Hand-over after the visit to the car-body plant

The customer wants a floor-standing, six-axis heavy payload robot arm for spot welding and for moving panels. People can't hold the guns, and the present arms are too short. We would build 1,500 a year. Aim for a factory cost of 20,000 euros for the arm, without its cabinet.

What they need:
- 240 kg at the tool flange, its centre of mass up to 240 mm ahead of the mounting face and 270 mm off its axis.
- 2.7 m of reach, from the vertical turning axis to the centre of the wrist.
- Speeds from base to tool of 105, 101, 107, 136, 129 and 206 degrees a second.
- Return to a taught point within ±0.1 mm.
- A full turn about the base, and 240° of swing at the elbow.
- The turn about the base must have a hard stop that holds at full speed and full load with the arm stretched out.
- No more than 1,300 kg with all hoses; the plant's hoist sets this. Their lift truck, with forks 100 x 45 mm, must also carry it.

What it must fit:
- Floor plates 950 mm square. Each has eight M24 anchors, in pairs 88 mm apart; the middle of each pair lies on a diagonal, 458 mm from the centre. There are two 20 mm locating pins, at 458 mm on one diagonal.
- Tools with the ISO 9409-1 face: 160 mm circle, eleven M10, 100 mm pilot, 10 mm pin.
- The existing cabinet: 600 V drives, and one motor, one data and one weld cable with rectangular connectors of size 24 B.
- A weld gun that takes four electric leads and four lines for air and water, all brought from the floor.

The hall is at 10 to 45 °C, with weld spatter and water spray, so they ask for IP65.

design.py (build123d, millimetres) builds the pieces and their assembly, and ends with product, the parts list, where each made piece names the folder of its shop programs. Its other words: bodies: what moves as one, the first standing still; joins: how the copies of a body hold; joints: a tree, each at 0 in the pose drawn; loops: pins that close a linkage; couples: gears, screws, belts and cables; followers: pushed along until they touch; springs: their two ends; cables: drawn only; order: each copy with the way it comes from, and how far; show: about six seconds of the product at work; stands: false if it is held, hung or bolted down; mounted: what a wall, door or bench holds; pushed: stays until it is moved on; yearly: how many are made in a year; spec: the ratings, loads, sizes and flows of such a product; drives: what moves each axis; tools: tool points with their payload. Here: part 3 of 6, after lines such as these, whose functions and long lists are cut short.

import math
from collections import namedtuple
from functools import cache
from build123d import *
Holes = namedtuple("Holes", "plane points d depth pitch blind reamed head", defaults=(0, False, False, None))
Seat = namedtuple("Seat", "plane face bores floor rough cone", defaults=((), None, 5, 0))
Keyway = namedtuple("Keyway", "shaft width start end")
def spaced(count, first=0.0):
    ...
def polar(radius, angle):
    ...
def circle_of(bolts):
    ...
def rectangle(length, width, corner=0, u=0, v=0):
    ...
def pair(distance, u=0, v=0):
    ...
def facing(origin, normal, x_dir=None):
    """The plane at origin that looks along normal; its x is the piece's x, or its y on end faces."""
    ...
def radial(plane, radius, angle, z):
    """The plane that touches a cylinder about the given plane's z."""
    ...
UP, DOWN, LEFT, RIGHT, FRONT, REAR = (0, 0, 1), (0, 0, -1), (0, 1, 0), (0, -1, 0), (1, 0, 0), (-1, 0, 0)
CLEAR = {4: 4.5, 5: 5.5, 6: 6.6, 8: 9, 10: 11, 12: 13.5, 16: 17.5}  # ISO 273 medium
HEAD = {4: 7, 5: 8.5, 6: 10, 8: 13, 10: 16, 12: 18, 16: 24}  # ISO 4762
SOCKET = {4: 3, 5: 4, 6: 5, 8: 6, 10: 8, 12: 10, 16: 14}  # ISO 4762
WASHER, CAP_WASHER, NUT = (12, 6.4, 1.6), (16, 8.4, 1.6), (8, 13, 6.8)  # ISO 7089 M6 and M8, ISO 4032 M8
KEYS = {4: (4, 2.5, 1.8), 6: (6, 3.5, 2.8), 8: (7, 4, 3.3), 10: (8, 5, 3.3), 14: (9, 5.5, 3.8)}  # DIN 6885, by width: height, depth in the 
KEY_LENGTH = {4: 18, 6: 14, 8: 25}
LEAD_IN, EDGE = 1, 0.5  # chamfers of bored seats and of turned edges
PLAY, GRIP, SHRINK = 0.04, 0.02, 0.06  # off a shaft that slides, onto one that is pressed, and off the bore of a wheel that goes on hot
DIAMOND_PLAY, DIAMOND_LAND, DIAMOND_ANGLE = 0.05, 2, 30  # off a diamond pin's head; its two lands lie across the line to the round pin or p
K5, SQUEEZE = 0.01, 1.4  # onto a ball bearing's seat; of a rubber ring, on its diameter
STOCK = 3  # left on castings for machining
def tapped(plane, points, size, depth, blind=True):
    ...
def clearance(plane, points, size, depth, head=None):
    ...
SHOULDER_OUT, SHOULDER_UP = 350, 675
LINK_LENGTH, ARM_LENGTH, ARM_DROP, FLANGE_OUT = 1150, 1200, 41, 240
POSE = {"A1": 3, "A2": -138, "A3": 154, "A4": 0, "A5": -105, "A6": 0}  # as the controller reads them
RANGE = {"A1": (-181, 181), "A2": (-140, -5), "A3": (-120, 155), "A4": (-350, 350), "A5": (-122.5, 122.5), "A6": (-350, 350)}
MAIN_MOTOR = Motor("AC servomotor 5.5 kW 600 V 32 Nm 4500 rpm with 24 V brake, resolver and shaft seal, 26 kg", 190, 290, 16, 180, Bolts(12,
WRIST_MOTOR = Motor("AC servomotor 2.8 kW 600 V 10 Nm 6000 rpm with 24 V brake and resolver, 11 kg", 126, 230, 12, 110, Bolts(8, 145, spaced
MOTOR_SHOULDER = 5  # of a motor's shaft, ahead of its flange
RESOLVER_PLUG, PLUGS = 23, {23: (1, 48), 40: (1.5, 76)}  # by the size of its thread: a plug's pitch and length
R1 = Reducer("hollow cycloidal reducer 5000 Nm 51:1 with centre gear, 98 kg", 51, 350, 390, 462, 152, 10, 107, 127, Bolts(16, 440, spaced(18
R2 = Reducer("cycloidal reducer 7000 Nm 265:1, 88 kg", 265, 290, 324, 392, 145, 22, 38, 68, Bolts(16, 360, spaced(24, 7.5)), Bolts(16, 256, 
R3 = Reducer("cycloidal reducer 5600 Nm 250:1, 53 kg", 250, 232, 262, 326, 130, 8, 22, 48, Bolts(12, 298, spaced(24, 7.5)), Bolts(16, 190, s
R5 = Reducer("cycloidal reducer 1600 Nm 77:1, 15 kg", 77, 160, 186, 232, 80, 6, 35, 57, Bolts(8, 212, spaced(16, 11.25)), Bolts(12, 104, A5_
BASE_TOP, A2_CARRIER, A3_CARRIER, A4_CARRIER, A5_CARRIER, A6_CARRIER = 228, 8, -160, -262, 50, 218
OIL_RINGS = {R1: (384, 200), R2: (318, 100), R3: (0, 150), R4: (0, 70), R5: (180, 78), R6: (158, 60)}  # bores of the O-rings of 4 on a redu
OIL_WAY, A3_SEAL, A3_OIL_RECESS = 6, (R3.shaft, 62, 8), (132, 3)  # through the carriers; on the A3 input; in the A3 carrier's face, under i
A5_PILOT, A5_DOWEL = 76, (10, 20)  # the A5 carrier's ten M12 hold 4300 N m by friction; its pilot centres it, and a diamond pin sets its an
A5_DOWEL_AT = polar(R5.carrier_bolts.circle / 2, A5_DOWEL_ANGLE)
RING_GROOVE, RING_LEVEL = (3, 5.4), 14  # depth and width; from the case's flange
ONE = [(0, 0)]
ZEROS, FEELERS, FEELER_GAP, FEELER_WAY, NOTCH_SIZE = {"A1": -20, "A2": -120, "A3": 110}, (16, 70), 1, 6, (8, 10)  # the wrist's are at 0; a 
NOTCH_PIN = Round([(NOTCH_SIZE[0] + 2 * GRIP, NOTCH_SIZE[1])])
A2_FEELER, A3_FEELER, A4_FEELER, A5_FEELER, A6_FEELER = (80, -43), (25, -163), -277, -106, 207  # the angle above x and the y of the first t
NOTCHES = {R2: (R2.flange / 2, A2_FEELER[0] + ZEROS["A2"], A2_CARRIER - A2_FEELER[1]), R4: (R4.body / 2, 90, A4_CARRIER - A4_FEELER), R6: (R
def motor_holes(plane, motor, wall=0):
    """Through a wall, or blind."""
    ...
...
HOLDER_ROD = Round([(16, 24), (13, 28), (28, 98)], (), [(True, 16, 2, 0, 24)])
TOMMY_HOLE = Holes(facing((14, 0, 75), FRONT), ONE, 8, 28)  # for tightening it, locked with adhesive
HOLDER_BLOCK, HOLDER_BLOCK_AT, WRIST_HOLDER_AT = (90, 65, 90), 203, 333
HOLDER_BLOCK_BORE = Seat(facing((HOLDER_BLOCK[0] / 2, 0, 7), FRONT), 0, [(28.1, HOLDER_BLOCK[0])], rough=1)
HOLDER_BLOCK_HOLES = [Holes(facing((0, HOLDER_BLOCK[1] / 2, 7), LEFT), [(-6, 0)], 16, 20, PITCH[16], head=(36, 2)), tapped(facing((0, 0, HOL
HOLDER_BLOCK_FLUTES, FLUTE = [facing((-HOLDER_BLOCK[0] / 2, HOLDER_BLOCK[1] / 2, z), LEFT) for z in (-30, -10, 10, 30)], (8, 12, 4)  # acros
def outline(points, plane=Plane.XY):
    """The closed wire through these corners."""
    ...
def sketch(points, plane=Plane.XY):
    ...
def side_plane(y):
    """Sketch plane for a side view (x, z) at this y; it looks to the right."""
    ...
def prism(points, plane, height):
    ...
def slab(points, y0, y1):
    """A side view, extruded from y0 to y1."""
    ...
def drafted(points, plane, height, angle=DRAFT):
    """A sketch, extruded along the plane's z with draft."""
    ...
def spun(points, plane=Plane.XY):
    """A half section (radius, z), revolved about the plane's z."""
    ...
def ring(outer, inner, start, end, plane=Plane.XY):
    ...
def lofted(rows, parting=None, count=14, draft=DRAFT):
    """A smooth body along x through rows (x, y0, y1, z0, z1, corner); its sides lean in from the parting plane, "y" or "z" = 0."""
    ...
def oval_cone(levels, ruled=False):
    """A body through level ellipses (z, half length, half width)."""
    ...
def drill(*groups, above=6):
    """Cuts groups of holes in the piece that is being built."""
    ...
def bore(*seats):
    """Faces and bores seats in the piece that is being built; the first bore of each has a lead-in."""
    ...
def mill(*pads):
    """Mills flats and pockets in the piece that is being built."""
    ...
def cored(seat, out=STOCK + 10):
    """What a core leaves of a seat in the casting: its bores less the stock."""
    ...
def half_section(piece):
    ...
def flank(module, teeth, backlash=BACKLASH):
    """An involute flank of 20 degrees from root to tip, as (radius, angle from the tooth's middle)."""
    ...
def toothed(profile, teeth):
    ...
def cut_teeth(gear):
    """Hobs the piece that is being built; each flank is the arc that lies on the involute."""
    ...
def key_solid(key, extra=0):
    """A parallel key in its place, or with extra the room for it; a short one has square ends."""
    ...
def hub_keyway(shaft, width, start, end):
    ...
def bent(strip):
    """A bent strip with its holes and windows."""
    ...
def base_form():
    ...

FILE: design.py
@cache
def base_room():
    tunnel = rectangle(TUNNEL_OUT - TUNNEL_IN, TUNNEL_ROOF - TUNNEL_FLOOR, TUNNEL_CORNER, (TUNNEL_IN + TUNNEL_OUT) / 2, (TUNNEL_FLOOR + TUNNEL_ROOF) / 2)
    inner, low, outer = TUNNEL_IN - BASE_WALL, TUNNEL_FLOOR - BASE_WALL, BASE_SIDE - BASE_WALL - 4
    with BuildPart() as part:
        add([oval_cone(BASE_ROOM), oval_cone([BASE_ROOM[-1], BASE_VAULT])])
        extrude(sketch([(-outer, -40), (outer, -40), (outer, low, 12), (inner, low, 20), (inner, BASE_ROOF, 10), (-inner, BASE_ROOF, 10), (-inner, low, 20), (-outer, low, 12)], Plane.YZ), 600, both=True, mode=Mode.INTERSECT)
        add(prism([(NICHE[0][0] - BASE_WALL, -78, 24), (440, -166), (440, 166), (NICHE[0][0] - BASE_WALL, 78, 24)], Plane.XY.offset(low), 200), mode=Mode.SUBTRACT)
        add([prism(TOWER_WINDOW, Plane.YZ.offset(-440), 240), slab(TOWER_ROOM, -TOWER_ROOM_HALF, TOWER_ROOM_HALF), cored(BASE_SEAT)])
    return [part.part, *(prism([(side * y, z, r) for y, z, r in tunnel], Plane.YZ.offset(-330), 660) for side in (1, -1))]


def make_base():
    with BuildPart() as part:
        add(base_form())
        add(base_room(), mode=Mode.SUBTRACT)
        split(bisect_by=Plane.XY)
        bore(BASE_SEAT)
        mill(TOWER_PAD, STOP_POCKET, STOP_GATE, STOP_TRACK, BASE_GAUGE_SEAT)
        drill(BASE_ANCHOR_HOLES, BASE_PIN_HOLES, BASE_CARRIER_HOLES, BASE_COVER_HOLES, BASE_CRUSH_HOLES, BASE_GLAND_HOLES, BASE_GAUGE, BASE_DRAIN, BASE_OUTLET, *BASE_PORTS)
    return part.part


@cache
def ring_form():
    with BuildPart() as part:
        revolve(sketch([(R1.body / 2 + 2, RING_BOTTOM), (RING_SKIRT - 1, RING_BOTTOM), (RING_SKIRT, RING_TEETH - STOCK), (DRUM_RADIUS - 2, RING_TEETH - STOCK), (DRUM_RADIUS, RING_TOP + STOCK),
                        (R1.flange / 2 - STOCK + 1, RING_TOP + STOCK), (R1.flange / 2 - STOCK, BASE_TOP + R1.flange_from + STOCK), (R1.body / 2 - STOCK - 0.6, BASE_TOP + R1.flange_from + STOCK),
                        (R1.body / 2 - STOCK, RING_NOTCH_TOP + 6), (R1.body / 2 + 0.5, RING_NOTCH_TOP + 2)], Plane.XZ))
        with PolarLocations(0, len(R1.case_bolts.angles)):
            add(drafted(rectangle(60, NOTCH_WIDTH, 6, RING_SKIRT + 31), Plane.XY.offset(RING_TEETH - 6), RING_NOTCH_TOP - RING_TEETH + 6), mode=Mode.SUBTRACT)
    return part.part


def make_notched_ring():
    with BuildPart() as part:
        add(ring_form())
        bore(RING_SEAT)
        add(ring(2 * DRUM_RADIUS + 8, 2 * RING_SKIRT + 1, RING_TEETH - 6, RING_TEETH), mode=Mode.SUBTRACT)
        drill(RING_HOLES, RING_DOWEL_HOLES, RING_NOTCH)
    return part.part


def buffer_seat(pivot, angle, radius, half, side):
    """Where a buffer stands, whose top a lug of this half width meets at this angle about the pivot's y."""
    return Plane(pivot * Rot(0, angle - side * OVERRUN, 0) * Pos(radius, 0, side * (half + BUFFER_SIZE[1])) * Rot(90 + side * 90, 0, 0))


A2_BUFFERS = [buffer_seat(Pos(SHOULDER_OUT, BUFFER_Y, SHOULDER_UP), end + HUB_LUG_ANGLE, BUFFER_RADIUS, HUB_LUG_HALF, side) for end, side in zip(RANGE["A2"], (1, -1))]
A3_BUFFERS = [buffer_seat(Pos(0, A3_BUFFER_Y, 0), HEAD_LUG_ANGLE - end, HEAD_LUG_RADIUS + 6, HEAD_LUG_HALF, side) for end, side in zip(RANGE["A3"], (-1, 1))]
COLUMN_BUFFER_HOLES, ARM_BUFFER_HOLES = ([tapped(seat, ONE, 8, 14) for seat in seats] for seats in (A2_BUFFERS, A3_BUFFERS))


def behind(seat, points):
    """A side view that is given from a buffer's seat."""
    return [(spot.X, spot.Z, *radius) for u, w, *radius in points for spot in [seat.from_local_coords((u, 0, w))]]

@cache
def column_form():
    with BuildPart() as barrel:
        add(drafted([(x, -z, *r) for x, z, *r in NECK], facing((0, 0, 0), LEFT), BARREL_END))
        fillet(barrel.faces().sort_by(Axis.Y)[-1].edges().filter_by(lambda e: e.center().Z > 420), BARREL_ROUND)
        add(drafted(NECK, side_plane(0), -BARREL_FACE))
    with BuildPart() as brackets:
        loft([sketch(behind(A2_BUFFERS[0], shape), side_plane(y)) for y, shape in BRACKET_SECTIONS], ruled=True)
        add(slab(behind(A2_BUFFERS[1], rectangle(64, 76, 0, -8, -38)), BUFFER_Y - 22, 8))
        add(ring(2 * HUB_RADIUS + 10, 0, 0, 200, COLUMN_A2.plane), mode=Mode.SUBTRACT)
    with BuildPart() as part:
        revolve(sketch(DRUM, Plane.XZ))
        add([barrel.part, lofted(OUTRIGGER, count=8), slab(CROSS_WALL, -90, 10)])
        add([brackets.part, slab(EAR, *EAR_SIDES), prism(rectangle(MOTOR_PAD_SIDE, MOTOR_PAD_SIDE, 26), A1_MOTOR.offset(-56), 56 + STOCK),
             spun([(0, STOCK), (PIVOT_BOSS / 2 - 30, STOCK), (PIVOT_BOSS / 2, -34, 20), (PIVOT_BOSS / 2, PIVOT_FACE - PIVOT_BACK, 12), (0, PIVOT_FACE - PIVOT_BACK)], COLUMN_PIVOT.plane),
             ring(60, 0, -60, 0, A1_MOTOR.offset(-20).shift_origin(A1_MOTOR.from_local_coords((18, 0, -20)))),
             prism(rectangle(40, 54, 6, 4), COLUMN_HOSE_PAD.offset(-10), 10), prism(rectangle(26, 46, 6, -10), COLUMN_CLAMP_PAD.offset(-16), 16),
             drafted(rectangle(20, 26, 4, HUB_RADIUS + 10), GAUGE_EAR, -HUB_FACE - 4)])
    return part.part


@cache
def column_room():
    with BuildPart() as well:
        add(slab(MOTOR_WELL, MOTOR_WALL + STOCK, BARREL_END + 30))
        fillet(well.faces().sort_by(Axis.Y)[0].edges(), 12)
    with BuildPart() as pocket:
        add(slab(*BRACKET_POCKET[1:]))
        fillet(pocket.edges().filter_by(Axis.Y, reverse=True), 12)
    return [well.part, Pos(SHOULDER_OUT, 0, SHOULDER_UP) * Rot(0, -BRACKET_POCKET[0], 0) * pocket.part, slab(WELL_POCKET, WELL_POCKET_FLOOR, MOTOR_WALL + 16), spun(GEAR_ROOM), cored(COLUMN_SEAL._replace(bores=[(160, 14), (146, 50)])), cored(COLUMN_A1_MOTOR._replace(bores=[(74, 50)])), cored(COLUMN_A2), cored(COLUMN_PIVOT), cored(COLUMN_A2_MOTOR._replace(bores=[(70, 40)]))]


def make_column():
    with BuildPart() as part:
        add(column_form())
        add(column_room(), mode=Mode.SUBTRACT)
        mill(COLUMN_MOTOR_PAD, COLUMN_DATUM, COLUMN_GAUGE_SEAT)
        bore(COLUMN_FOOT, COLUMN_SEAL, COLUMN_A2, COLUMN_A2_MOTOR, COLUMN_A1_MOTOR, COLUMN_PIVOT)
        drill(COLUMN_RING_HOLES, COLUMN_DOWEL_HOLES, COLUMN_CARRIER_HOLES, motor_holes(A1_MOTOR, MAIN_MOTOR), motor_holes(A2_MOTOR, MAIN_MOTOR), COLUMN_EAR_HOLE, COLUMN_HOSE_HOLES, COLUMN_CLAMP_HOLES,
              COLUMN_PLUG, COLUMN_GAUGE, *COLUMN_BUFFER_HOLES)
    return part.part


@cache
def link_form():
    with BuildPart() as part:
        add(lofted(LINK_ROWS, "z", 30, 2.5))
        add([spun(HUB, side_plane(HUB_FACE)), spun([(0, STOCK), (HEAD_RADIUS - 2, STOCK), (HEAD_RADIUS - 5, -34), (HEAD_RADIUS - 14, -62), (0, -62)], LINK_HEAD.plane),
             Rot(0, HUB_LUG_ANGLE, 0) * slab(rectangle(80, 2 * HUB_LUG_HALF, 8, HUB_LUG_REACH - 40), BUFFER_Y - 22, HUB_FACE - 3),
             Pos(LINK_LENGTH, 0, 0) * Rot(0, HEAD_LUG_ANGLE, 0) * slab(rectangle(40, 2 * HEAD_LUG_HALF, 6, HEAD_LUG_RADIUS), -240, HEAD_LUG_Y), slab(HEAD_EAR, *HEAD_EAR_SIDES),
             *(slab(rectangle(*HOSE_PAD_SIZE, 18, x), HOSE_PAD_Y, -350) for x in HOSE_PADS)])
    return part.part


def arch_lip(count=19):
    """What the round takes off the edge between the arch and the link arm's outer side."""
    skin, line, sections = lofted(LINK_ROWS, "z", 30, 2.5), outline(ARCH, side_plane(0)), []
    run = [u / 400 for u in range(400) if ARCH_LIP_SPAN[0] < (line @ (u / 400)).Z < ARCH_LIP_SPAN[1] and (line @ (u / 400)).X > ARCH[0][0] + 1]
    for k in range(count):
        u, size = run[0] + (run[-1] - run[0]) * k / (count - 1), ARCH_LIP * min(1, 0.2 + 0.4 * min(k, count - 1 - k))
        corner, outer = min(skin.find_intersection_points(Axis(line @ u, LEFT)), key=lambda hit: hit[0].Y)
        inner = (line % u).cross(Vector(LEFT))
        down, back = ((a * a.dot(b) - b).normalized() for a, b in ((inner, outer), (outer, inner)))
        ends = [corner + along * size + off for along, off in ((down, inner), (back, outer))]
        sections.append(Wire([Edge.make_three_point_arc(ends[0], corner + (down + back) * size / 4, ends[1]), *Wire.make_polygon([ends[1], corner + (inner + outer) * 4, ends[0]], close=False).edges()]))
    return Solid.make_loft(sections)


@cache
def link_room():
    with BuildPart() as hollow:
        add(lofted(LINK_ROOM, "z", 12, 2.5))
        add([slab(rectangle(HOSE_PAD_SIZE[0], 26, 12, x, z), -420, HOSE_PAD_Y + 30) for x in HOSE_PADS[1:] for _, z in pair(HOLDER_SPAN)], mode=Mode.SUBTRACT)
    return [hollow.part, slab(ARCH, -460, HUB_END), arch_lip(), spun(HUB_ROOM, side_plane(HUB_FACE)), spun([(0, -DISH_DEPTH), (DISH_RADIUS - 8, -DISH_DEPTH, 6), (DISH_RADIUS, 4), (DISH_RADIUS, 30), (0, 30)], side_plane(HUB_END)),
            ring(2 * FORK_RADIUS, 0, -FORK_HALF, FORK_HALF, facing((HEEL[0], ROD_Y, HEEL[1]), RIGHT)),
            spun([(0, 0), (HEAD_WELL - 4, 0, 5), (HEAD_WELL + 14, 210), (0, 210)], LINK_HEAD_HOLES.plane), lofted(SCOOP, count=7), cored(LINK_HEAD)]


def make_link_arm():
    with BuildPart() as part:
        add(link_form())
        add(link_room(), mode=Mode.SUBTRACT)
        bore(LINK_HUB, LINK_HEAD, LINK_HEEL, LINK_CORE_HOLE)
        drill(LINK_HUB_HOLES, LINK_HEAD_HOLES, LINK_HEEL_HOLES, LINK_KNOCK_OUT, LINK_HOSE_HOLES, LINK_PLATE_HOLES, LINK_EAR_HOLE, *LINK_PLUGS)
        add(ring(LINK_NOTCH.d, 0, -LINK_NOTCH_FLOOR, 1, LINK_NOTCH.plane), mode=Mode.SUBTRACT)
    return part.part


@cache
def forearm_form():
    lower, upper = (behind(seat, [(-40, 0), (22, 0, 4)]) for seat in A3_BUFFERS[::-1])
    with BuildPart() as lug:
        add(slab([*lower, *behind(ARM_GAUGE_FLAT, [(side * GAUGE_FLAT / 2, STOCK, 40) for side in (-1, 1)]), *upper[::-1]], BUFFER_LUG_Y, -60))
        add(ring(2 * ELBOW_RADIUS + 10, 0, 0, 80, ARM_ELBOW.plane), mode=Mode.SUBTRACT)
    with BuildPart() as part:
        add(lofted(ARM_ROWS, "y", 14, 1))
        add([lofted(BELT_CASE, count=5), spun([(0, STOCK), (ELBOW_RADIUS - 1, STOCK), (ELBOW_RADIUS + 1, -44), (150, -90), (0, -90)], ARM_ELBOW.plane), lug.part,
             slab(rectangle(MOTOR_PAD_SIDE, MOTOR_PAD_SIDE, 26), 90, A3_MOTOR.origin.Y + STOCK), *(prism(rectangle(*ARM_PAD_SIZE, 10), pad.plane.offset(-64), 64 + STOCK) for pad in ARM_TOP_PADS),
             prism(HATCH_BOSS, HATCH.offset(-50), 50 + STOCK), prism(rectangle(30, 36, 8), ARM_CLIP_PAD.plane.offset(-14), 14 + STOCK)])
    return part.part


@cache
def forearm_room():
    with BuildPart() as part:
        add([lofted(ARM_ROOM, count=14), lofted(BELT_ROOM, count=4), *(ring(TUBE_WAY, 0, 600, 780, facing((0, 0, z), FRONT)) for _, z in pair(2 * SHAFT_OFFSET, 0, -ARM_DROP))])
        add(ring(2 * ELBOW_RADIUS - 4, 0, -ELBOW_RIM, 0, ARM_ELBOW.plane), mode=Mode.SUBTRACT)
    return [part.part, cored(ARM_ELBOW._replace(bores=[(R3.body, ELBOW_RIM)])), ring(R3.body + 8, 0, -88, -ELBOW_RIM, ARM_ELBOW.plane), cored(ARM_A3_MOTOR._replace(bores=[(150, 40)])),
            *(cored(seat._replace(bores=[(76, 30)])) for seat in ARM_MOTOR_SEATS), ring(BELT_WINDOW, 0, -30, STOCK + 10, WRIST_MOTORS[2])]


def make_forearm():
    with BuildPart() as part:
        add(forearm_form())
        add(forearm_room(), mode=Mode.SUBTRACT)
        mill(ARM_DATUM, ARM_HATCH, ARM_REAR_PAD, ARM_SLIDE_PAD, ARM_MOTOR_PAD, ARM_GAUGE_SEAT, ARM_CLIP_PAD, *ARM_TOP_PADS)
        bore(ARM_ELBOW, ARM_A3_MOTOR, ARM_NOSE, ARM_STUB, *ARM_MOTOR_SEATS)
        drill(ARM_ELBOW_HOLES, ARM_NOSE_HOLES, ARM_DOWEL_HOLES, ARM_A3_HOLES, ARM_SLIDE_HOLES, ARM_STUB_HOLES, *ARM_MOTOR_HOLES, *ARM_PAD_HOLES, *ARM_BUFFER_HOLES, ARM_GAUGE, ARM_FEELER_WAY, ARM_BELT_PORT,
              ARM_HATCH_HOLES, *ARM_CLIP_HOLES)
    return part.part


@cache
def wrist_body_form():
    with BuildPart() as part:
        add(lofted(NECK_ROWS, "y", 8))
        add([ring(NECK_FLANGE, 0, A4_CARRIER - 4 - STOCK, NECK_FLANGE_FACE + STOCK, Plane.YZ), slab(BODY_EAR, -11, 11),
             spun([(0, KNUCKLE_RIGHT - STOCK), (KNUCKLE_RADIUS - 1.5, KNUCKLE_RIGHT - STOCK), (KNUCKLE_RADIUS, 0), (KNUCKLE_RADIUS - 1, A5_CARRIER + STOCK), (0, A5_CARRIER + STOCK)], facing((0, 0, 0), LEFT))])
    return part.part


@cache
def wrist_body_room():
    return [spun([(0, -290), (NECK_BORE / 2, -290), (NECK_BORE / 2, -236), (40, -222, 8), (38, -190, 60), (25, -120, 60), (NECK_BORE / 2, -85), (NECK_BORE / 2, FRONT_BEARING_X - 5), (25, FRONT_BEARING_X), (BEVEL_CORE / 2, FRONT_BEARING_X, 3),
                  (BEVEL_CORE / 2, 80), (0, 80)], Plane.YZ), ring(BEVEL_CORE - 1, 0, 4, A5_CARRIER + 22, facing((0, 0, 0), LEFT))]


def make_wrist_body():
    with BuildPart() as part:
        add(wrist_body_form())
        add(wrist_body_room(), mode=Mode.SUBTRACT)
        bore(BODY_REAR, BODY_LEFT, BODY_RIGHT, BODY_FRONT, BODY_BEARING, *BODY_BUFFER_SEATS)
        with BuildSketch(BODY_FLANGE_HOLES.plane), Locations(*SCREW_SEATS):
            Circle(SEAT_CUTTER[0] / 2)
        extrude(amount=SEAT_CUTTER[1], mode=Mode.SUBTRACT)
        mill(BODY_GAUGE_SEAT)
        drill(BODY_FLANGE_HOLES, BODY_CARRIER_HOLES, BODY_DOWEL_HOLES, BODY_CARTRIDGE_HOLES, BODY_GAUGE, BODY_NOTCH, *BODY_PLUGS, *BODY_BUFFER_HOLES)
    return part.part


@cache
def swing_form():
    with BuildPart() as disc_:
        add(slab(DISC, FORK_LEFT, DISC_FACE + STOCK))
        fillet(disc_.faces().sort_by(Axis.Y)[0].edges(), FORK_ROUND)
    with BuildPart() as leg:
        add(slab(COVER, COVER_FACE - STOCK, FORK_RIGHT))
        fillet(leg.faces().sort_by(Axis.Y)[-1].edges(), FORK_ROUND)
    with BuildPart() as part:
        revolve(sketch([(x, r, *corner) for r, x, *corner in SWING_BARREL]), Axis.X)
        add([disc_.part, leg.part, slab(BRIDGE, FORK_RIGHT - 5, FORK_LEFT + 5), ring(80, 0, -10, 5, facing((CROSS_X, FORK_RIGHT, 0), RIGHT))])
    return part.part


@cache
def swing_room():
    return [cored(SWING_LEFT._replace(bores=[(R5.body, DISC_FACE - A5_CARRIER - 4)])), cored(SWING_FRONT), cored(SWING_CARTRIDGE), cored(SWING_BEARING._replace(bores=[(82, 44)])), *map(cored, SWING_POCKETS)]


def make_swing_housing():
    with BuildPart() as part:
        add(swing_form())
        add(swing_room(), mode=Mode.SUBTRACT)
        mill(SWING_COVER_PAD)
        bore(SWING_LEFT, SWING_FRONT, *SWING_POCKETS, SWING_BEARING, SWING_CARTRIDGE)
        drill(SWING_CASE_HOLES, SWING_FRONT_HOLES, SWING_COVER_HOLES, SWING_CARTRIDGE_HOLES, SWING_IDLER_HOLE, SWING_FEELER_WAY, *SWING_PLUGS)
    return part.part


# ---------------------------------------------------------------- turned pieces and gears
def turned(piece, holes=(), keys=(), flats=()):
    with BuildPart() as part:
        revolve(half_section(piece))
        if keys:
            add([key_solid(key, 2) for key in keys], mode=Mode.SUBTRACT)
        if flats:
            mill(*flats)
        if holes:
            drill(*holes)
    return part.part


def spur_gear(gear, blank, key, *holes):
    with BuildPart() as part:
        revolve(half_section(blank))
        add(hub_keyway(round(blank.inside[0][0]), key, 0, gear.end), mode=Mode.SUBTRACT)
        if holes:
            drill(*holes, above=1)
        cut_teeth(gear)
    return part.part

def make_a1_pinion():
    return spur_gear(*SPUR_GEARS["A1 pinion"], A1_PINION_SET_SCREW)


def make_a4_gear():
    return spur_gear(*SPUR_GEARS["A4 gear"])


def make_a5_gear():
    return spur_gear(*SPUR_GEARS["A5 gear"])


def make_side_gear():
    return spur_gear(*SPUR_GEARS["Side gear"])


def make_idler():
    with BuildPart() as part:
        revolve(half_section(IDLER))
        cut_teeth(IDLER_GEAR)
    return part.part


def make_idler_pin():
    return turned(IDLER_PIN)


def centre_hole():
    return spun([(0, 0), (CENTRE_HOLE * math.tan(math.radians(30)), 0), (0, CENTRE_HOLE)])


def pinion(gear_x):
    blank, gear = pinion_shaft(gear_x)
    with BuildPart() as part:
        revolve(half_section(blank))
        add(centre_hole(), mode=Mode.SUBTRACT)
        drill(PINION_PIN_HOLE)
        cut_teeth(gear)
    return part.part


def make_a4_pinion_shaft():
    return pinion(A4_GEAR_X)


def make_a5_pinion_shaft():
    return pinion(A5_GEAR_X)


def make_drive_tube():
    with BuildPart() as part:
        add(tube(*TUBE, TUBE_LENGTH))
        add([ring(TUBE_SEAT, 0, start, end) for start, end in TUBE_SEATS], mode=Mode.SUBTRACT)
        drill(*TUBE_PIN_HOLES)
    return part.part


def make_coupling():
    with BuildPart() as part:
        revolve(half_section(COUPLING))
        add(hub_keyway(WRIST_MOTOR.shaft, WRIST_MOTOR.key, 0, COUPLING.outside[-1][1]), mode=Mode.SUBTRACT)
        drill(COUPLING_PIN_HOLE)
    return part.part


def make_pulley_shaft():
    return turned(PULLEY_SHAFT, [PULLEY_PIN_HOLE], [PULLEY_KEY])


def make_shaft_bush():
    return turned(SHAFT_BUSH, [BUSH_PIN_HOLE])


def make_pinion_bush():
    return turned(PINION_BUSH, [BUSH_PIN_HOLE])


def make_bearing_spacer():
    return turned(BEARING_SPACER)


def make_pulley_stub():
    with BuildPart() as part:
        revolve(half_section(PULLEY_STUB))
        mill(*STUB_FLATS)
        drill(STUB_HOLES)
    return part.part


def make_motor_slide():
    with BuildPart() as part:
        with BuildSketch():
            add(sketch(SLIDE))
            with Locations(*SLIDE_SCREWS):
                SlotCenterToCenter(2 * SLIDE_TRAVEL, CLEAR[6], mode=Mode.SUBTRACT)
        extrude(amount=SLIDE_THICKNESS)
        bore(SLIDE_SEAT)
        drill(SLIDE_MOTOR_HOLES, SLIDE_DRAW_HOLES)
    return part.part


def make_middle_shaft():
    return turned(MIDDLE_SHAFT, keys=MIDDLE_KEYS)


def make_inner_shaft():
    return turned(INNER_SHAFT, [INNER_PIN_HOLE], [INNER_KEY])


def make_cross_shaft():
    return turned(CROSS_SHAFT, keys=CROSS_KEYS)


def make_cartridge():
    return turned(CARTRIDGE, [CARTRIDGE_HOLES])


def make_notch_pin():
    with BuildPart() as part:
        revolve(half_section(NOTCH_PIN))
        add(Pos(0, 0, NOTCH_SIZE[1]) * Rot(180, 0, 0) * centre_hole(), mode=Mode.SUBTRACT)
    return part.part


def make_cable_tube():
    return turned(CABLE_TUBE)


def make_tool_flange():
    return turned(TOOL_FLANGE, [*FLANGE_HOLES, FLANGE_GAUGE], flats=[FLANGE_GAUGE_SEAT])


def make_centring_ring():
    return turned(CENTRING_RING)


def make_input_housing():
    with BuildPart() as part:
        revolve(half_section(INPUT_HOUSING))
        bore(*HOUSING_SEATS, *HOUSING_POCKETS)
        drill(HOUSING_HOLES, HOUSING_DOWEL_HOLES, *HOUSING_PLUGS)
    return part.part


def make_a5_cap():
    with BuildPart() as part:
        revolve(sketch(CAP, Plane.XZ))
        drill(CAP_HOLES, CAP_GAUGE)
    return part.part


def make_side_cover():
    with BuildPart() as part:
        extrude(sketch(COVER), COVER_THICKNESS, UP)
        fillet(part.faces().sort_by(Axis.Z)[-1].edges(), COVER_ROUND)
        drill(COVER_HOLES)
    return part.part


# ---------------------------------------------------------------- counterbalance
def eye_outline(eye):
    with BuildSketch() as shape:
        Circle(eye.radius)
        with Locations((eye.reach / 2, 0)):
            Rectangle(eye.reach, eye.neck)
        fillet(shape.vertices().filter_by(lambda v: 1 < v.X < eye.reach - 1), 12)
    return shape.face()


def eye_seat(eye):
    _, outer, _, width = eye.bearing
    return Seat(facing((0, 0, eye.width), UP), 0, [(outer - GRIP, (eye.width + width) / 2), (outer - 6, eye.width)], rough=1)


def eye_thread(eye):
    return Holes(facing((eye.reach, 0, eye.width / 2), FRONT), ONE, eye.thread, ROD_THREAD + 3, 2, True)


def bearing_eye(eye):
    with BuildPart() as part:
        extrude(eye_outline(eye), eye.width, UP)
        bore(eye_seat(eye))
        drill(eye_thread(eye))
    return part.part


def make_cylinder_eye():
    return bearing_eye(CYLINDER_EYE)


def make_rod_eye():
    return bearing_eye(ROD_EYE)


def make_cylinder_base():
    return turned(CYLINDER_BASE, BREATHER, flats=BASE_FLATS)


def make_barrel():
    return turned(BARREL, BARREL_PORTS, flats=BARREL_FLATS)


def make_cylinder_head():
    with BuildPart() as part:
        revolve(half_section(CYLINDER_HEAD))
        mill(*HEAD_FLATS)
        drill(*HEAD_PORTS)
    return part.part


def make_port_block():
    with BuildPart() as part:
        Box(*BLOCK, align=(Align.CENTER, Align.CENTER, Align.MIN))
        drill(*BLOCK_HOLES)
    return part.part


def make_piston():
    return turned(PISTON, [PISTON_HOLES])


def make_piston_rod():
    with BuildPart() as part:
        revolve(half_section(PISTON_ROD))
        drill(ROD_SOCKET)
        add(hexagon(ROD_SOCKET.d, 0, ROD_SOCKET.d), mode=Mode.SUBTRACT)
    return part.part


def make_pivot_pin():
    return turned(PIVOT_SHAFT, [PIVOT_SHAFT_HOLES])


def make_heel_pin():
    return turned(HEEL_SHAFT)


def make_heel_spacer():
    return tube(*HEEL_SPACER)


# ---------------------------------------------------------------- plates, sheet and bars
def plate(face, thickness, *holes):
    with BuildPart() as part:
        extrude(face, thickness, UP)
        drill(*holes)
    return part.part


def through(points, size, thickness):
    return clearance(facing((0, 0, thickness), UP), points, size, thickness)


def window(outer, inner):
    return Face(outline(outer), [outline(inner)])


def disc(diameter):
    return Face(Wire.make_circle(diameter / 2))


PLATES = {  # outline, thickness, holes
    "Heel plate": (disc(HEEL_PLATE), PLATE_THICKNESS, through(HEEL_PLATE_HOLES, 6, PLATE_THICKNESS)),
    "Pivot plate": (disc(PIVOT_PLATE), PLATE_THICKNESS, through(PIVOT_PLATE_HOLES, 8, PLATE_THICKNESS)),
    "Stop cover": (sketch(STOP_COVER), STOP_COVER_THICKNESS, through(STOP_COVER_SCREWS, 10, STOP_COVER_THICKNESS)),
    "Gland plate": (sketch(GLAND_PLATE), GLAND_SHEET, through(GLAND_SCREWS, 6, GLAND_SHEET), Holes(facing((0, 0, GLAND_SHEET), UP), GLANDS, CONDUIT + 2 * GROMMET_WALL, GLAND_SHEET)),
    "Box frame": (window(BOX_FRAME, BOX_OPENING), BOX_FRAME_SIZE[1], tapped(facing((0, 0, BOX_FRAME_SIZE[1]), UP), BOX_SCREWS, 6, BOX_FRAME_SIZE[1], blind=False)),
    "Box panel": (sketch(BOX_PANEL), PANEL_SHEET, through(BOX_SCREWS, 6, PANEL_SHEET)),
    "Board panel": (sketch(BOX_PANEL), PANEL_SHEET, through(BOX_SCREWS, 6, PANEL_SHEET),
                    Holes(facing((*BOARD_AT, PANEL_SHEET), UP), BOARD_HOLES, STANDOFF[0], PANEL_SHEET)),
    "Cable plate": (sketch(CABLE_PLATE), CABLE_PLATE_THICKNESS, through(LINK_PLATE_HOLES.points, 6, CABLE_PLATE_THICKNESS),
                    tapped(facing((*CABLE_PLATE_CLAMP, CABLE_PLATE_THICKNESS), UP), CLAMP_HOLES, 5, CABLE_PLATE_THICKNESS, blind=False)),
    "Belt cover": (sketch(BELT_COVER), PLATE_THICKNESS, through(HATCH_SCREWS, 6, PLATE_THICKNESS), through(DRAW_SCREWS, 5, PLATE_THICKNESS),
                   tapped(facing((0, 0, PLATE_THICKNESS), UP), [COVER_CLIP], 6, PLATE_THICKNESS, blind=False)),
    "Side plate": (sketch(SIDE_PLATE), SIDE_PLATE_THICKNESS, through(SIDE_PLATE_SCREWS, 8, SIDE_PLATE_THICKNESS),
                   tapped(facing((0, 0, SIDE_PLATE_THICKNESS), UP), pair(HOLDER_SPAN), 8, SIDE_PLATE_THICKNESS, blind=False))}


GASKETS = {  # outline, window, thickness, holes
    "Box gasket": (BOX_PANEL, BOX_OPENING, BOX_GASKET, Holes(facing((0, 0, BOX_GASKET), UP), BOX_SCREWS, WASHER[0] + 0.5, BOX_GASKET)),
    "Belt gasket": (BELT_GASKET, ARM_HATCH.outline, COVER_GASKET[0], through(HATCH_SCREWS, 6, COVER_GASKET[0])),
    "Side gasket": (COVER, COVER_WINDOW, COVER_GASKET[0], through(COVER_SCREWS, 6, COVER_GASKET[0]))}


def gasket(outer, inner, thickness, holes):
    return plate(window(outer, inner), thickness, holes)


def make_box_gasket():
    return gasket(*GASKETS["Box gasket"])


def make_side_gasket():
    return gasket(*GASKETS["Side gasket"])


def make_belt_gasket():
    return gasket(*GASKETS["Belt gasket"])


def make_belt_cover():
    return plate(*PLATES["Belt cover"])


def make_heel_plate():
    return plate(*PLATES["Heel plate"])


def make_pivot_plate():
    return plate(*PLATES["Pivot plate"])


def make_stop_cover():
    return plate(*PLATES["Stop cover"])


def make_gland_plate():
    return plate(*PLATES["Gland plate"])


def make_box_panel():
    return plate(*PLATES["Box panel"])


def make_cable_plate():
    return plate(*PLATES["Cable plate"])


def make_side_plate():
    return plate(*PLATES["Side plate"])


def make_crush_tube():
    with BuildPart() as part:
        add(tube(*CRUSH_TUBE))
        drill(CRUSH_HOLE)
    return part.part


def make_stop_lug():
    return plate(sketch(STOP_LUG), LUG_THICKNESS, LUG_HOLES)


def make_stop_finger():
    with BuildPart() as part:
        extrude(sketch(FINGER_SHOE), FINGER_STEP, UP)
        extrude(sketch(STOP_FINGER, Plane.XY.offset(FINGER_STEP)), FINGER_HEIGHT - FINGER_STEP, UP)
    return part.part


def make_box_hood():
    return bent(HOOD)


def make_box_frame():
    return plate(*PLATES["Box frame"])


def make_board_panel():
    return plate(*PLATES["Board panel"])


def make_resolver_board():
    return plate(sketch(rectangle(*BOARD, BOARD_CORNER)), BOARD_THICKNESS, Holes(facing((0, 0, BOARD_THICKNESS), UP), BOARD_HOLES, 4.3, BOARD_THICKNESS))


# ---------------------------------------------------------------- dress pack
def make_rail():
    with BuildPart() as part:
        extrude(sketch(RAIL_SECTION, facing((RAIL_REAR, 0, RAIL[1] / 2), FRONT)), RAIL_FRONT - RAIL_REAR, FRONT)
        drill(*RAIL_HOLES)
    return part.part


def make_rail_spacer():
    return plate(sketch(rectangle(*SPACER[:2])), SPACER[2], SPACER_HOLES)


def tube(outer, wall, length):
    with BuildPart() as part:
        with BuildSketch():
            Circle(outer / 2)
            Circle(outer / 2 - wall, mode=Mode.SUBTRACT)
        extrude(amount=length)
    return part.part


def make_retraction_tube():
    return tube(*RETRACTOR, RETRACTOR_LENGTH)


def make_return_spring():
    return tube(SPRING["outer"], SPRING["wire"], SPRING["fitted_length"])


def make_spring_seat():
    return turned(SPRING_SEAT)


def make_far_bracket():
    return bent(FAR_BRACKET)


def make_column_bracket():
    return bent(COLUMN_BRACKET)


def eared_disc(radius, *ears):
    """A disc with ears (angle, reach, width)."""
    with BuildSketch() as shape:
        Circle(radius)
        for angle, reach, width in ears:
            with PolarLocations(reach / 2, 1, angle):
                RectangleRounded(reach, width, 4)
        fillet(shape.vertices().filter_by(lambda v: abs(math.hypot(v.X, v.Y) - radius) < 0.01 and abs(v.Y) > 0.01), 9)
    return shape.face()


def clamp_outline():
    return eared_disc(CLAMP_RING, (0, *CLAMP_BOSS), (180, *CLAMP_LUG))

def make_clamp_ring():
    with BuildPart() as part:
        extrude(clamp_outline(), CLAMP_RING_THICKNESS, UP)
        bore(CLAMP_RING_BORE)
        Box(CLAMP_LUG[0] + 1, CLAMP_SLIT, CLAMP_RING_THICKNESS, align=(Align.MAX, Align.CENTER, Align.MIN), mode=Mode.SUBTRACT)
        drill(*CLAMP_RING_HOLES)
    return part.part


def make_tool_adapter():
    with BuildPart() as part:
        extrude(eared_disc(ADAPTER_RADIUS, ADAPTER_EAR), ADAPTER_THICKNESS, UP)
        bore(ADAPTER_SEAT)
        drill(*ADAPTER_HOLES)
    return part.part


def make_holder_rod():
    return turned(HOLDER_ROD, [TOMMY_HOLE])


def make_holder_block():
    with BuildPart() as part:
        Box(*HOLDER_BLOCK)
        bore(HOLDER_BLOCK_BORE)
        drill(*HOLDER_BLOCK_HOLES)
        with BuildSketch(*HOLDER_BLOCK_FLUTES):
            SlotOverall(2 * FLUTE[1], FLUTE[0])
        extrude(amount=-FLUTE[2], mode=Mode.SUBTRACT)
    return part.part


# ---------------------------------------------------------------- bought: standard parts
def revolved(points):
    with BuildPart() as part:
        revolve(sketch(points, Plane.XZ))
    return part.part


def hexagon(across, start, end):
    return prism([polar(across / math.sqrt(3), angle) for angle in spaced(6)], Plane.XY.offset(start), end - start)


@cache
def cap_screw(size, length):
    head = HEAD[size] / 2
    with BuildPart() as part:
        revolve(sketch([(0, -length), (size / 2 - 0.6, -length), (size / 2, 0.6 - length), (size / 2, 0), (head, 0), (head, 0.9 * size), (head - 0.1 * size, size), (0, size)], Plane.XZ))
        add(hexagon(SOCKET[size], 0.45 * size, size), mode=Mode.SUBTRACT)
    return part.part


@cache
def socket_plug(size, length, socket):
    """A set screw or a headless oil plug, from z = 0 down."""
    with BuildPart() as part:
        revolve(sketch([(0, -length), (size / 2 - 0.6, -length), (size / 2, 0.6 - length), (size / 2, 0), (0, 0)], Plane.XZ))
        add(hexagon(socket, -0.4 * length, 0), mode=Mode.SUBTRACT)
    return part.part


def hex_nut(size, across, height):
    with BuildPart() as part:
        add(hexagon(across, 0, height))
        Hole(size / 2)
    return part.part


def dowel(d, length):
    return revolved([(0, 0), (0.4 * d, 0), (d / 2, 0.1 * d), (d / 2, length - 0.1 * d), (0.4 * d, length), (0, length)])


def diamond_pin(d, length, entry):
    """Its head, from z = 0 up, is relieved to two lands on its y axis and is a little longer than it enters; its shank is pressed in."""
    land, waist = DIAMOND_LAND / 2, DIAMOND_LAND / 2 + d / 2 * math.tan(math.radians(DIAMOND_ANGLE))
    head, shank = entry + LEAD_IN, (d + GRIP) / 2
    with BuildPart() as part:
        extrude(sketch([(waist, 0), (land, d / 2), (-land, d / 2), (-waist, 0), (-land, -d / 2), (land, -d / 2)]), head, UP)
        add(dowel(d - DIAMOND_PLAY, length), mode=Mode.INTERSECT)
        revolve(sketch([(0, head), (shank, head), (shank, length - 0.1 * d), (0.4 * d, length), (0, length)], Plane.XZ))
    return part.part


def sleeve(outer, inner, length):
    return revolved([(inner / 2, 0), (outer / 2, 0), (outer / 2, length), (inner / 2, length)])


def lip_seal(shaft, seat, width):
    return sleeve(seat + 0.3, shaft - SQUEEZE, width)


def bearing_rings(inner, outer, width, outer_width=None):
    race, inset, ball = inner / 2 + 0.16 * (outer - inner), (width - (outer_width or width)) / 2, 0.07 * (outer - inner)
    track = lambda r: [(r, width / 2 - ball), (r + ball, width / 2), (r, width / 2 + ball)]
    return (revolved([(inner / 2, 0), (race, 0), *track(race), (race, width), (inner / 2, width)]),
            revolved([(outer / 2, inset), (race + 0.25, inset), *track(race + 0.25), (race + 0.25, width - inset), (outer / 2, width - inset)]))


def circlip(groove, outer, thickness):
    with BuildPart() as part:
        with BuildSketch():
            Circle(outer / 2)
            Circle(groove / 2, mode=Mode.SUBTRACT)
            Rectangle(outer, 2, align=(Align.MAX, Align.CENTER), mode=Mode.SUBTRACT)
        extrude(amount=thickness)
    return part.part


def o_ring(inner, cord):
    with BuildPart() as part:
        Torus((inner + cord) / 2, cord / 2)
    return part.part


def parallel_key(width):
    with BuildPart() as part:
        add(key_solid(Keyway(2 * KEYS[width][1], width, 0, KEY_LENGTH[width])))
    return part.part


def key_place(key):
    return Pos(key.shaft / 2 - KEYS[key.width][1], 0, key.start)


def bevel_gear(gear, shaft, key, hub, recesses=()):
    """A mitre gear about +z, its apex at the origin; hub: its outline behind the teeth; recesses: (diameter, z at which it ends)."""
    cone, m = math.sqrt(0.5), gear.module
    heel, toe = m * gear.teeth, m * gear.teeth - gear.start / cone  # where the back and front cones meet the axis
    profile = [(r * cone / (heel - r * cone), half / cone) for r, half in flank(m, gear.teeth / cone, 2 * BACKLASH)]
    back, section = heel / 2 - 2 * m, [Vector(x, y, 1) * gear.end for x, y in toothed(profile, gear.teeth)]
    faces = [Face(Wire.make_polygon(section)), *(Face(Wire.make_polygon([(0, 0, 0), b, a])) for a, b in zip(section, section[1:] + section[:1]))]
    with BuildPart() as part:
        revolve(sketch([(0, toe / 2 + m), (toe / 2 - m, toe / 2 + m), (toe / 2 + 2 * m, toe / 2 - 2 * m), (heel / 2 + 2 * m, heel / 2 - 2 * m), (back, heel - back), (hub[0][0], heel - back), *hub, (0, gear.end)], Plane.XZ))
        add([ring(shaft - GRIP, 0, 0, gear.end), hub_keyway(shaft, key, 0, gear.end), *(ring(d, 0, 0, end) for d, end in recesses)], mode=Mode.SUBTRACT)
        add(Solid(Shell(faces)), mode=Mode.INTERSECT)
    return part.part


def large_bevel_gear():
    return bevel_gear(BIG_BEVEL, MIDDLE, 8, [(24, BIG_BEVEL.end - 1.5), (17.5, BIG_BEVEL.end)], [(MITRE_BEARING[1] - K5, SMALL_BEVEL.end), (MITRE_BEARING[1] - 4, MITRE_RECESS)])


def small_bevel_gear():
    shoulder, seat = SMALL_BEVEL.end - MITRE_BEARING[2], (MITRE_BEARING[0] + K5) / 2
    return bevel_gear(SMALL_BEVEL, 12, 4, [(14.25, shoulder), (seat, shoulder), (seat, SMALL_BEVEL.end - EDGE), (seat - EDGE, SMALL_BEVEL.end)])


PULLEY_RADIUS = PULLEY_TEETH * BELT_PITCH / (2 * math.pi) - 0.57
PULLEY_SET_SCREW = tapped(facing((0, PULLEY_HUB[0] / 2, -PULLEY_FLANGE - MOTOR_HUB / 2), LEFT), ONE, 6, (PULLEY_HUB[0] - WRIST_MOTOR.shaft) / 2, blind=False)


def pulley_teeth():
    with BuildSketch() as shape:
        Circle(PULLEY_RADIUS)
        with PolarLocations(PULLEY_RADIUS - 0.6, PULLEY_TEETH):
            Circle(1.5, mode=Mode.SUBTRACT)
    return shape.face()


def shaft_pulley():
    """It runs on its own bearing; its flange and hub point to +z."""
    with BuildPart() as part:
        extrude(pulley_teeth(), PULLEY_WIDTH, UP)
        add([ring(2 * PULLEY_RADIUS + 6, 0, PULLEY_WIDTH, PULLEY_WIDTH + PULLEY_FLANGE), ring(PULLEY_HUB[0], 0, PULLEY_WIDTH, PULLEY_LENGTH)])
        add([ring(42 - GRIP, 0, 0, 12), ring(36, 0, 12, 13.5), ring(20, 0, 0, PULLEY_LENGTH), hub_keyway(20, 6, 0, PULLEY_LENGTH)], mode=Mode.SUBTRACT)
    return part.part


def motor_pulley():
    """Its flange and hub point to -z."""
    rear = -PULLEY_FLANGE - MOTOR_HUB
    with BuildPart() as part:
        extrude(pulley_teeth(), PULLEY_WIDTH, UP)
        add([ring(2 * PULLEY_RADIUS + 6, 0, -PULLEY_FLANGE, 0), ring(PULLEY_HUB[0], 0, rear, 0)])
        add([ring(WRIST_MOTOR.shaft + PLAY / 2, 0, rear, PULLEY_WIDTH), hub_keyway(WRIST_MOTOR.shaft, WRIST_MOTOR.key, rear, PULLEY_WIDTH)], mode=Mode.SUBTRACT)
        drill(PULLEY_SET_SCREW, above=1)
    return part.part


def toothed_belt():
    """Round both pulleys, along +x."""
    centres = math.hypot(BELT_OFFSET, SHAFT_OFFSET)
    with BuildPart() as part:
        with BuildSketch(), Locations((centres / 2, 0)):
            SlotCenterToCenter(centres, 2 * PULLEY_RADIUS + 4)
            SlotCenterToCenter(centres, 2 * PULLEY_RADIUS, mode=Mode.SUBTRACT)
        extrude(amount=BELT_WIDTH)
    return part.part


# ---------------------------------------------------------------- bought: servomotors, the shaft along +z from the flange
def motor_sizes(motor):
    """The bore for the stator, a bearing's outside and width, the journal, and where the rear bearing's wall begins."""
    return 0.8 * motor.square, 2 * motor.shaft + 10, 0.06 * motor.length, motor.shaft + 4, -0.64 * motor.length


def sockets(motor):
    """The power and the resolver socket, as (thread, place): z is the way their plugs come from."""
    return [(size, facing((motor.square / 2 + size / 2 + 4.5, 8 * motor.hand, -share * motor.length), (0, motor.hand, 0)).location) for size, share in ((motor.plug, 0.62), (RESOLVER_PLUG, 0.87))]


def motor_housing(motor):
    room, race, wide, journal, wall = motor_sizes(motor)
    half, notch, end = motor.square / 2 - 1, motor.bolts.circle * math.sqrt(0.125) - motor.bolts.size - 1, 12 - motor.length
    section = lambda h: [((x * c - y * s), (x * s + y * c), r) for c, s in ((1, 0), (0, 1), (-1, 0), (0, -1)) for x, y, r in ((h, notch, 2), (notch, notch, 8), (notch, h, 2))]
    with BuildPart() as part:
        extrude(sketch(rectangle(motor.square, motor.square, 14)), motor.plate, DOWN)
        add([ring(motor.pilot - PLAY, 0, 0, 4), prism(section(half - 1), Plane.XY.offset(end), -end), ring(0.64 * motor.square, 0, -motor.length, end)])
        add([prism(section(half), Plane.XY.offset(-a * motor.length), (a - b) * motor.length) for a, b in ((0.13, 0.03), (0.76, 0.52), (0.94, 0.88))])
        for size, place in sockets(motor):
            add([prism(rectangle(size + 11, size + 5, 4, -3), Plane(place).offset(-size - 3), size + 3), ring(size, 0, 0, 12, Plane(place))])
        add([ring(room, 0, wall, -wide - 4), ring(room, 0, end + 6, wall - wide - 4), ring(race, 0, -wide - 4, -4), ring(race, 0, wall - wide, wall), ring(journal + 1, 0, end + 6, 4)], mode=Mode.SUBTRACT)
        drill(clearance(facing((0, 0, -motor.plate), DOWN), circle_of(motor.bolts), motor.bolts.size, motor.plate))
    return part.part


def motor_stator(motor):
    room, _, wide, _, wall = motor_sizes(motor)
    heads, bore_ = 0.08 * motor.length, 0.3 * room
    return revolved([(bore_ + 4, wall + 3, 3), (room / 2 - 4, wall + 3, 3), (room / 2 - 4, wall + heads), (room / 2, wall + heads), (room / 2, -wide - heads), (room / 2 - 4, -wide - heads), (room / 2 - 4, -wide - 7, 3),
                     (bore_ + 4, -wide - 7, 3), (bore_ + 4, -wide - heads), (bore_, -wide - heads), (bore_, wall + heads), (bore_ + 4, wall + heads)])


def motor_rotor(motor):
    room, _, wide, journal, wall = motor_sizes(motor)
    heads, brake = 0.08 * motor.length, wall - wide - 0.12 * motor.length
    with BuildPart() as part:
        add([ring(motor.shaft, 0, MOTOR_SHOULDER, motor.shaft_length), ring(journal - PLAY, 0, 20 - motor.length, MOTOR_SHOULDER), ring(journal + 6, 0, wall + 0.05, -wide - 4.05), ring(0.6 * room - 2, 0, wall + heads, -wide - heads),
             ring(0.7 * room, 0, brake - 2, brake + 2), key_solid(Keyway(motor.shaft, motor.key, 8, motor.shaft_length - 3))])
    return part.part


def motor_brake(motor):
    room, _, wide, journal, wall = motor_sizes(motor)
    middle = wall - wide - 0.12 * motor.length
    return revolved([(journal / 2 + 2, middle - 8), (room / 2, middle - 8), (room / 2, wall - wide - 4), (journal / 2 + 2, wall - wide - 4), (journal / 2 + 2, middle + 2.2), (0.35 * room + 1, middle + 2.2),
                     (0.35 * room + 1, middle - 2.2), (journal / 2 + 2, middle - 2.2)])


@cache
def motor_parts(motor):
    _, race, wide, journal, _ = motor_sizes(motor)
    return {"housing": motor_housing(motor), "stator": motor_stator(motor), "rotor": motor_rotor(motor), "brake": motor_brake(motor), "bearing": sleeve(race, journal, wide), "resolver": sleeve(52, journal + 1, 0.05 * motor.length)}


def motor_bearings(motor):
    _, _, wide, _, wall = motor_sizes(motor)
    return [Pos(0, 0, -wide - 4), Pos(0, 0, wall - wide)]


def motor_plug(size):
    r, length = size / 2, PLUGS[size][1]
    return revolved([(r, 0), (r + 2.5, 0), (r + 2.5, 18), (r + 0.5, 20), (r + 0.5, length - 8), (r - 2.5, length), (0, length), (0, 12), (r, 12)])


# ---------------------------------------------------------------- bought: two-stage cycloidal reducers
Insides = namedtuple("Insides", "inner race sun crank_circle eccentric journal post_in post_out post_half pins")
LEVELS = {"bearings": (0.27, 0.625), "wide": 0.11, "discs": (0.39, 0.505), "posts": (0.38, 0.625), "back": 0.78, "cover": 0.93}  # shares of the length
THROW, PIN_COUNT = 1.5, 40


def insides(unit):
    inner, shaft = unit.carrier / 2 + 1, unit.shaft / 2
    room, race = inner - shaft, 0.055 * unit.carrier
    return Insides(inner, race, shaft + 6, (shaft + 4 + inner) / 2, 0.2 * room, 0.12 * room, shaft + 0.22 * room, inner - 0.32 * room, 24 if unit.cranks == 3 else 54, 0.012 * unit.carrier)


def crank_places(unit):
    return [Pos(*polar(insides(unit).crank_circle, angle)) for angle in spaced(unit.cranks)]


def posts(unit, grow=0):
    """The outlines of the carrier's posts, between the crankshafts."""
    s = insides(unit)
    half, out = s.post_half + grow, (s.post_out + grow) / math.cos(math.radians(s.post_half / 3))
    return [[(*polar(s.post_in - grow, middle - half), 3), *((*polar(out, middle + half * k / 3), 3) for k in (-3, -1, 1, 3)), (*polar(s.post_in - grow, middle + half), 3), (*polar(s.post_in - grow, middle), 3)]
            for middle in spaced(unit.cranks, 180 / unit.cranks)]


def reducer_case(unit):
    s, z = insides(unit), lambda share: share * unit.length
    cover_hole, ledge = {R2: 0, R3: A3_SEAL[1] / 2, R5: 0}.get(unit, unit.shaft / 2 + 0.5), s.inner - 0.4 * s.race
    with BuildPart() as part:
        body_, flange = unit.body / 2 - PLAY / 2, unit.flange / 2
        revolve(sketch([(s.inner + 4, unit.nose), (body_, unit.nose), (body_, unit.flange_from), (flange, unit.flange_from), (flange, unit.flange_to), (body_, unit.flange_to), (body_, unit.length - 1), (body_ - 1, unit.length),
                        (cover_hole, unit.length), (cover_hole, z(LEVELS["cover"])), (s.inner, z(LEVELS["cover"])), (s.inner, z(LEVELS["posts"][1])), (ledge, z(LEVELS["posts"][1])), (ledge, z(LEVELS["posts"][0])),
                        (s.inner, z(LEVELS["posts"][0])), (s.inner, unit.nose + 8), (s.inner + 4, unit.nose + 8)], Plane.XZ))
        with BuildSketch(Plane.XY.offset(z(LEVELS["discs"][0]))):
            with PolarLocations(ledge, PIN_COUNT, 180 / PIN_COUNT):
                Circle(s.pins)
        extrude(amount=z(0.225))
        drill(clearance(Plane.XY.offset(unit.flange_to), circle_of(unit.case_bolts), unit.case_bolts.size, unit.flange_to - unit.flange_from), above=1)
        if unit in NOTCHES:
            add(radial(Plane.XY, *NOTCHES[unit]).location * prism([(-2, 0.5), (0, -1.5), (2, 0.5)], Plane.YZ.offset(-4), 8), mode=Mode.SUBTRACT)
        if OIL_RINGS[unit][0]:
            add(ring(unit.body + 2, OIL_RINGS[unit][0], *(unit.flange_to + RING_LEVEL + side * RING_GROOVE[1] / 2 for side in (-1, 1))), mode=Mode.SUBTRACT)
        if unit is R1:
            drill(Holes(Plane.XY.offset(unit.flange_to), RING_DOWELS, CLEAR[RING_DOWEL[0]], unit.flange_to - unit.flange_from), above=1)
        if unit is R5:
            drill(Holes(Plane.XY.offset(unit.length), [polar(unit.carrier_bolts.circle / 2, angle - POSE["A5"]) for angle in unit.carrier_bolts.angles], 18.6, z(0.07)))
            drill(Holes(Plane.XY.offset(unit.flange_to), [(A5_FEELER, 0)], FEELER_WAY, unit.flange_to - unit.flange_from), above=1)
        elif unit is not R3:  # windows for the oil
            drill(Holes(Plane.XY.offset(unit.length), [polar(s.crank_circle, angle) for angle in spaced(unit.cranks, 180 / unit.cranks)], round(0.09 * unit.carrier), z(0.07)))
    return part.part


def carrier_holes(unit):
    if unit is R5:
        return clearance(Plane.XY.offset(LEVELS["back"] * unit.length), circle_of(unit.carrier_bolts), unit.carrier_bolts.size, LEVELS["back"] * unit.length, (18.6, LEVELS["back"] * unit.length - 52))
    return tapped(facing((0, 0, 0), DOWN), [(u, -v) for u, v in circle_of(unit.carrier_bolts)], unit.carrier_bolts.size, round(0.26 * unit.length) - 1)._replace(pitch=0, blind=True)


def reducer_carrier(unit):
    s, z = insides(unit), lambda share: share * unit.length
    face, seat, hole = unit.carrier / 2 - PLAY / 2, s.inner - s.race - 0.05, unit.shaft / 2 + 0.05
    (front, rear), wide = LEVELS["bearings"], LEVELS["wide"]
    with BuildPart() as part:
        revolve(sketch([(hole, 0), (face - 0.5, 0), (face, 0.5), (face, z(front) - 0.05), (seat, z(front) - 0.05), (seat, z(front + wide)), (hole, z(front + wide))], Plane.XZ))
        revolve(sketch([(hole, z(rear)), (seat, z(rear)), (seat, z(rear + wide) + 0.05), (face, z(rear + wide) + 0.05), (face, z(LEVELS["back"])), (hole, z(LEVELS["back"]))], Plane.XZ))
        add([prism(post, Plane.XY.offset(z(front + wide)), z(rear - front - wide)) for post in posts(unit)])
        add([place * ring(2 * s.journal, 0, z(0.3), unit.length) for place in crank_places(unit)], mode=Mode.SUBTRACT)
        add(ring(OIL_RINGS[unit][1] + 2 * RING_GROOVE[1], OIL_RINGS[unit][1], 0, RING_GROOVE[0]), mode=Mode.SUBTRACT)
        add([Rot(0, 0, angle) * way_ for angle in spaced(unit.cranks, 180 / unit.cranks)
             for way_ in (Pos(hole, 0) * ring(OIL_WAY, 0, 0, z(rear)), prism(rectangle(20, OIL_WAY + 1, 3, hole), Plane.XY.offset(z(rear)), z(0.2)))], mode=Mode.SUBTRACT)
        if unit is R3:
            add(ring(A3_OIL_RECESS[0], 0, 0, A3_OIL_RECESS[1]), mode=Mode.SUBTRACT)
        if unit is R5:
            add(ring(A5_PILOT - PLAY, 52, -4, 0))
            add([ring(52, 0, 0, 16), Pos(*A5_DOWEL_AT) * ring(A5_DOWEL[0] + PLAY / 2, 0, 0, A5_DOWEL[1] / 2 + 1)], mode=Mode.SUBTRACT)
        drill(carrier_holes(unit), above=1)
    return part.part


def reducer_disc(unit, side):
    s = insides(unit)
    tip, lobes = s.inner - 0.4 * s.race - s.pins - THROW - 0.3, PIN_COUNT - 1
    with BuildPart() as part:
        with BuildSketch():
            add(Face(Wire.make_polygon([(Vector(*polar(tip - THROW * (1 - math.cos(math.radians(lobes * angle))), angle)) + Vector(side * THROW, 0)) for angle in spaced(6 * lobes)])))
            Circle(unit.shaft / 2 + 3, mode=Mode.SUBTRACT)
            with Locations(*(Pos(side * THROW, 0) * place for place in crank_places(unit))):
                Circle(s.eccentric, mode=Mode.SUBTRACT)
            for post in posts(unit, 2.5):
                add(sketch(post), mode=Mode.SUBTRACT)
        extrude(amount=LEVELS["wide"] * unit.length)
    return part.part


def reducer_crank(unit):
    s, z = insides(unit), lambda share: share * unit.length
    with BuildPart() as part:
        add([ring(2 * s.journal, 0, z(0.3), z(0.8)), ring(2 * (s.crank_circle - s.sun) - 1, 0, z(0.8), z(0.9))])
        add([Pos(side * THROW, 0, 0) * ring(2 * s.eccentric, 0, z(level), z(level + LEVELS["wide"])) for side, level in zip((1, -1), LEVELS["discs"])])
    return part.part
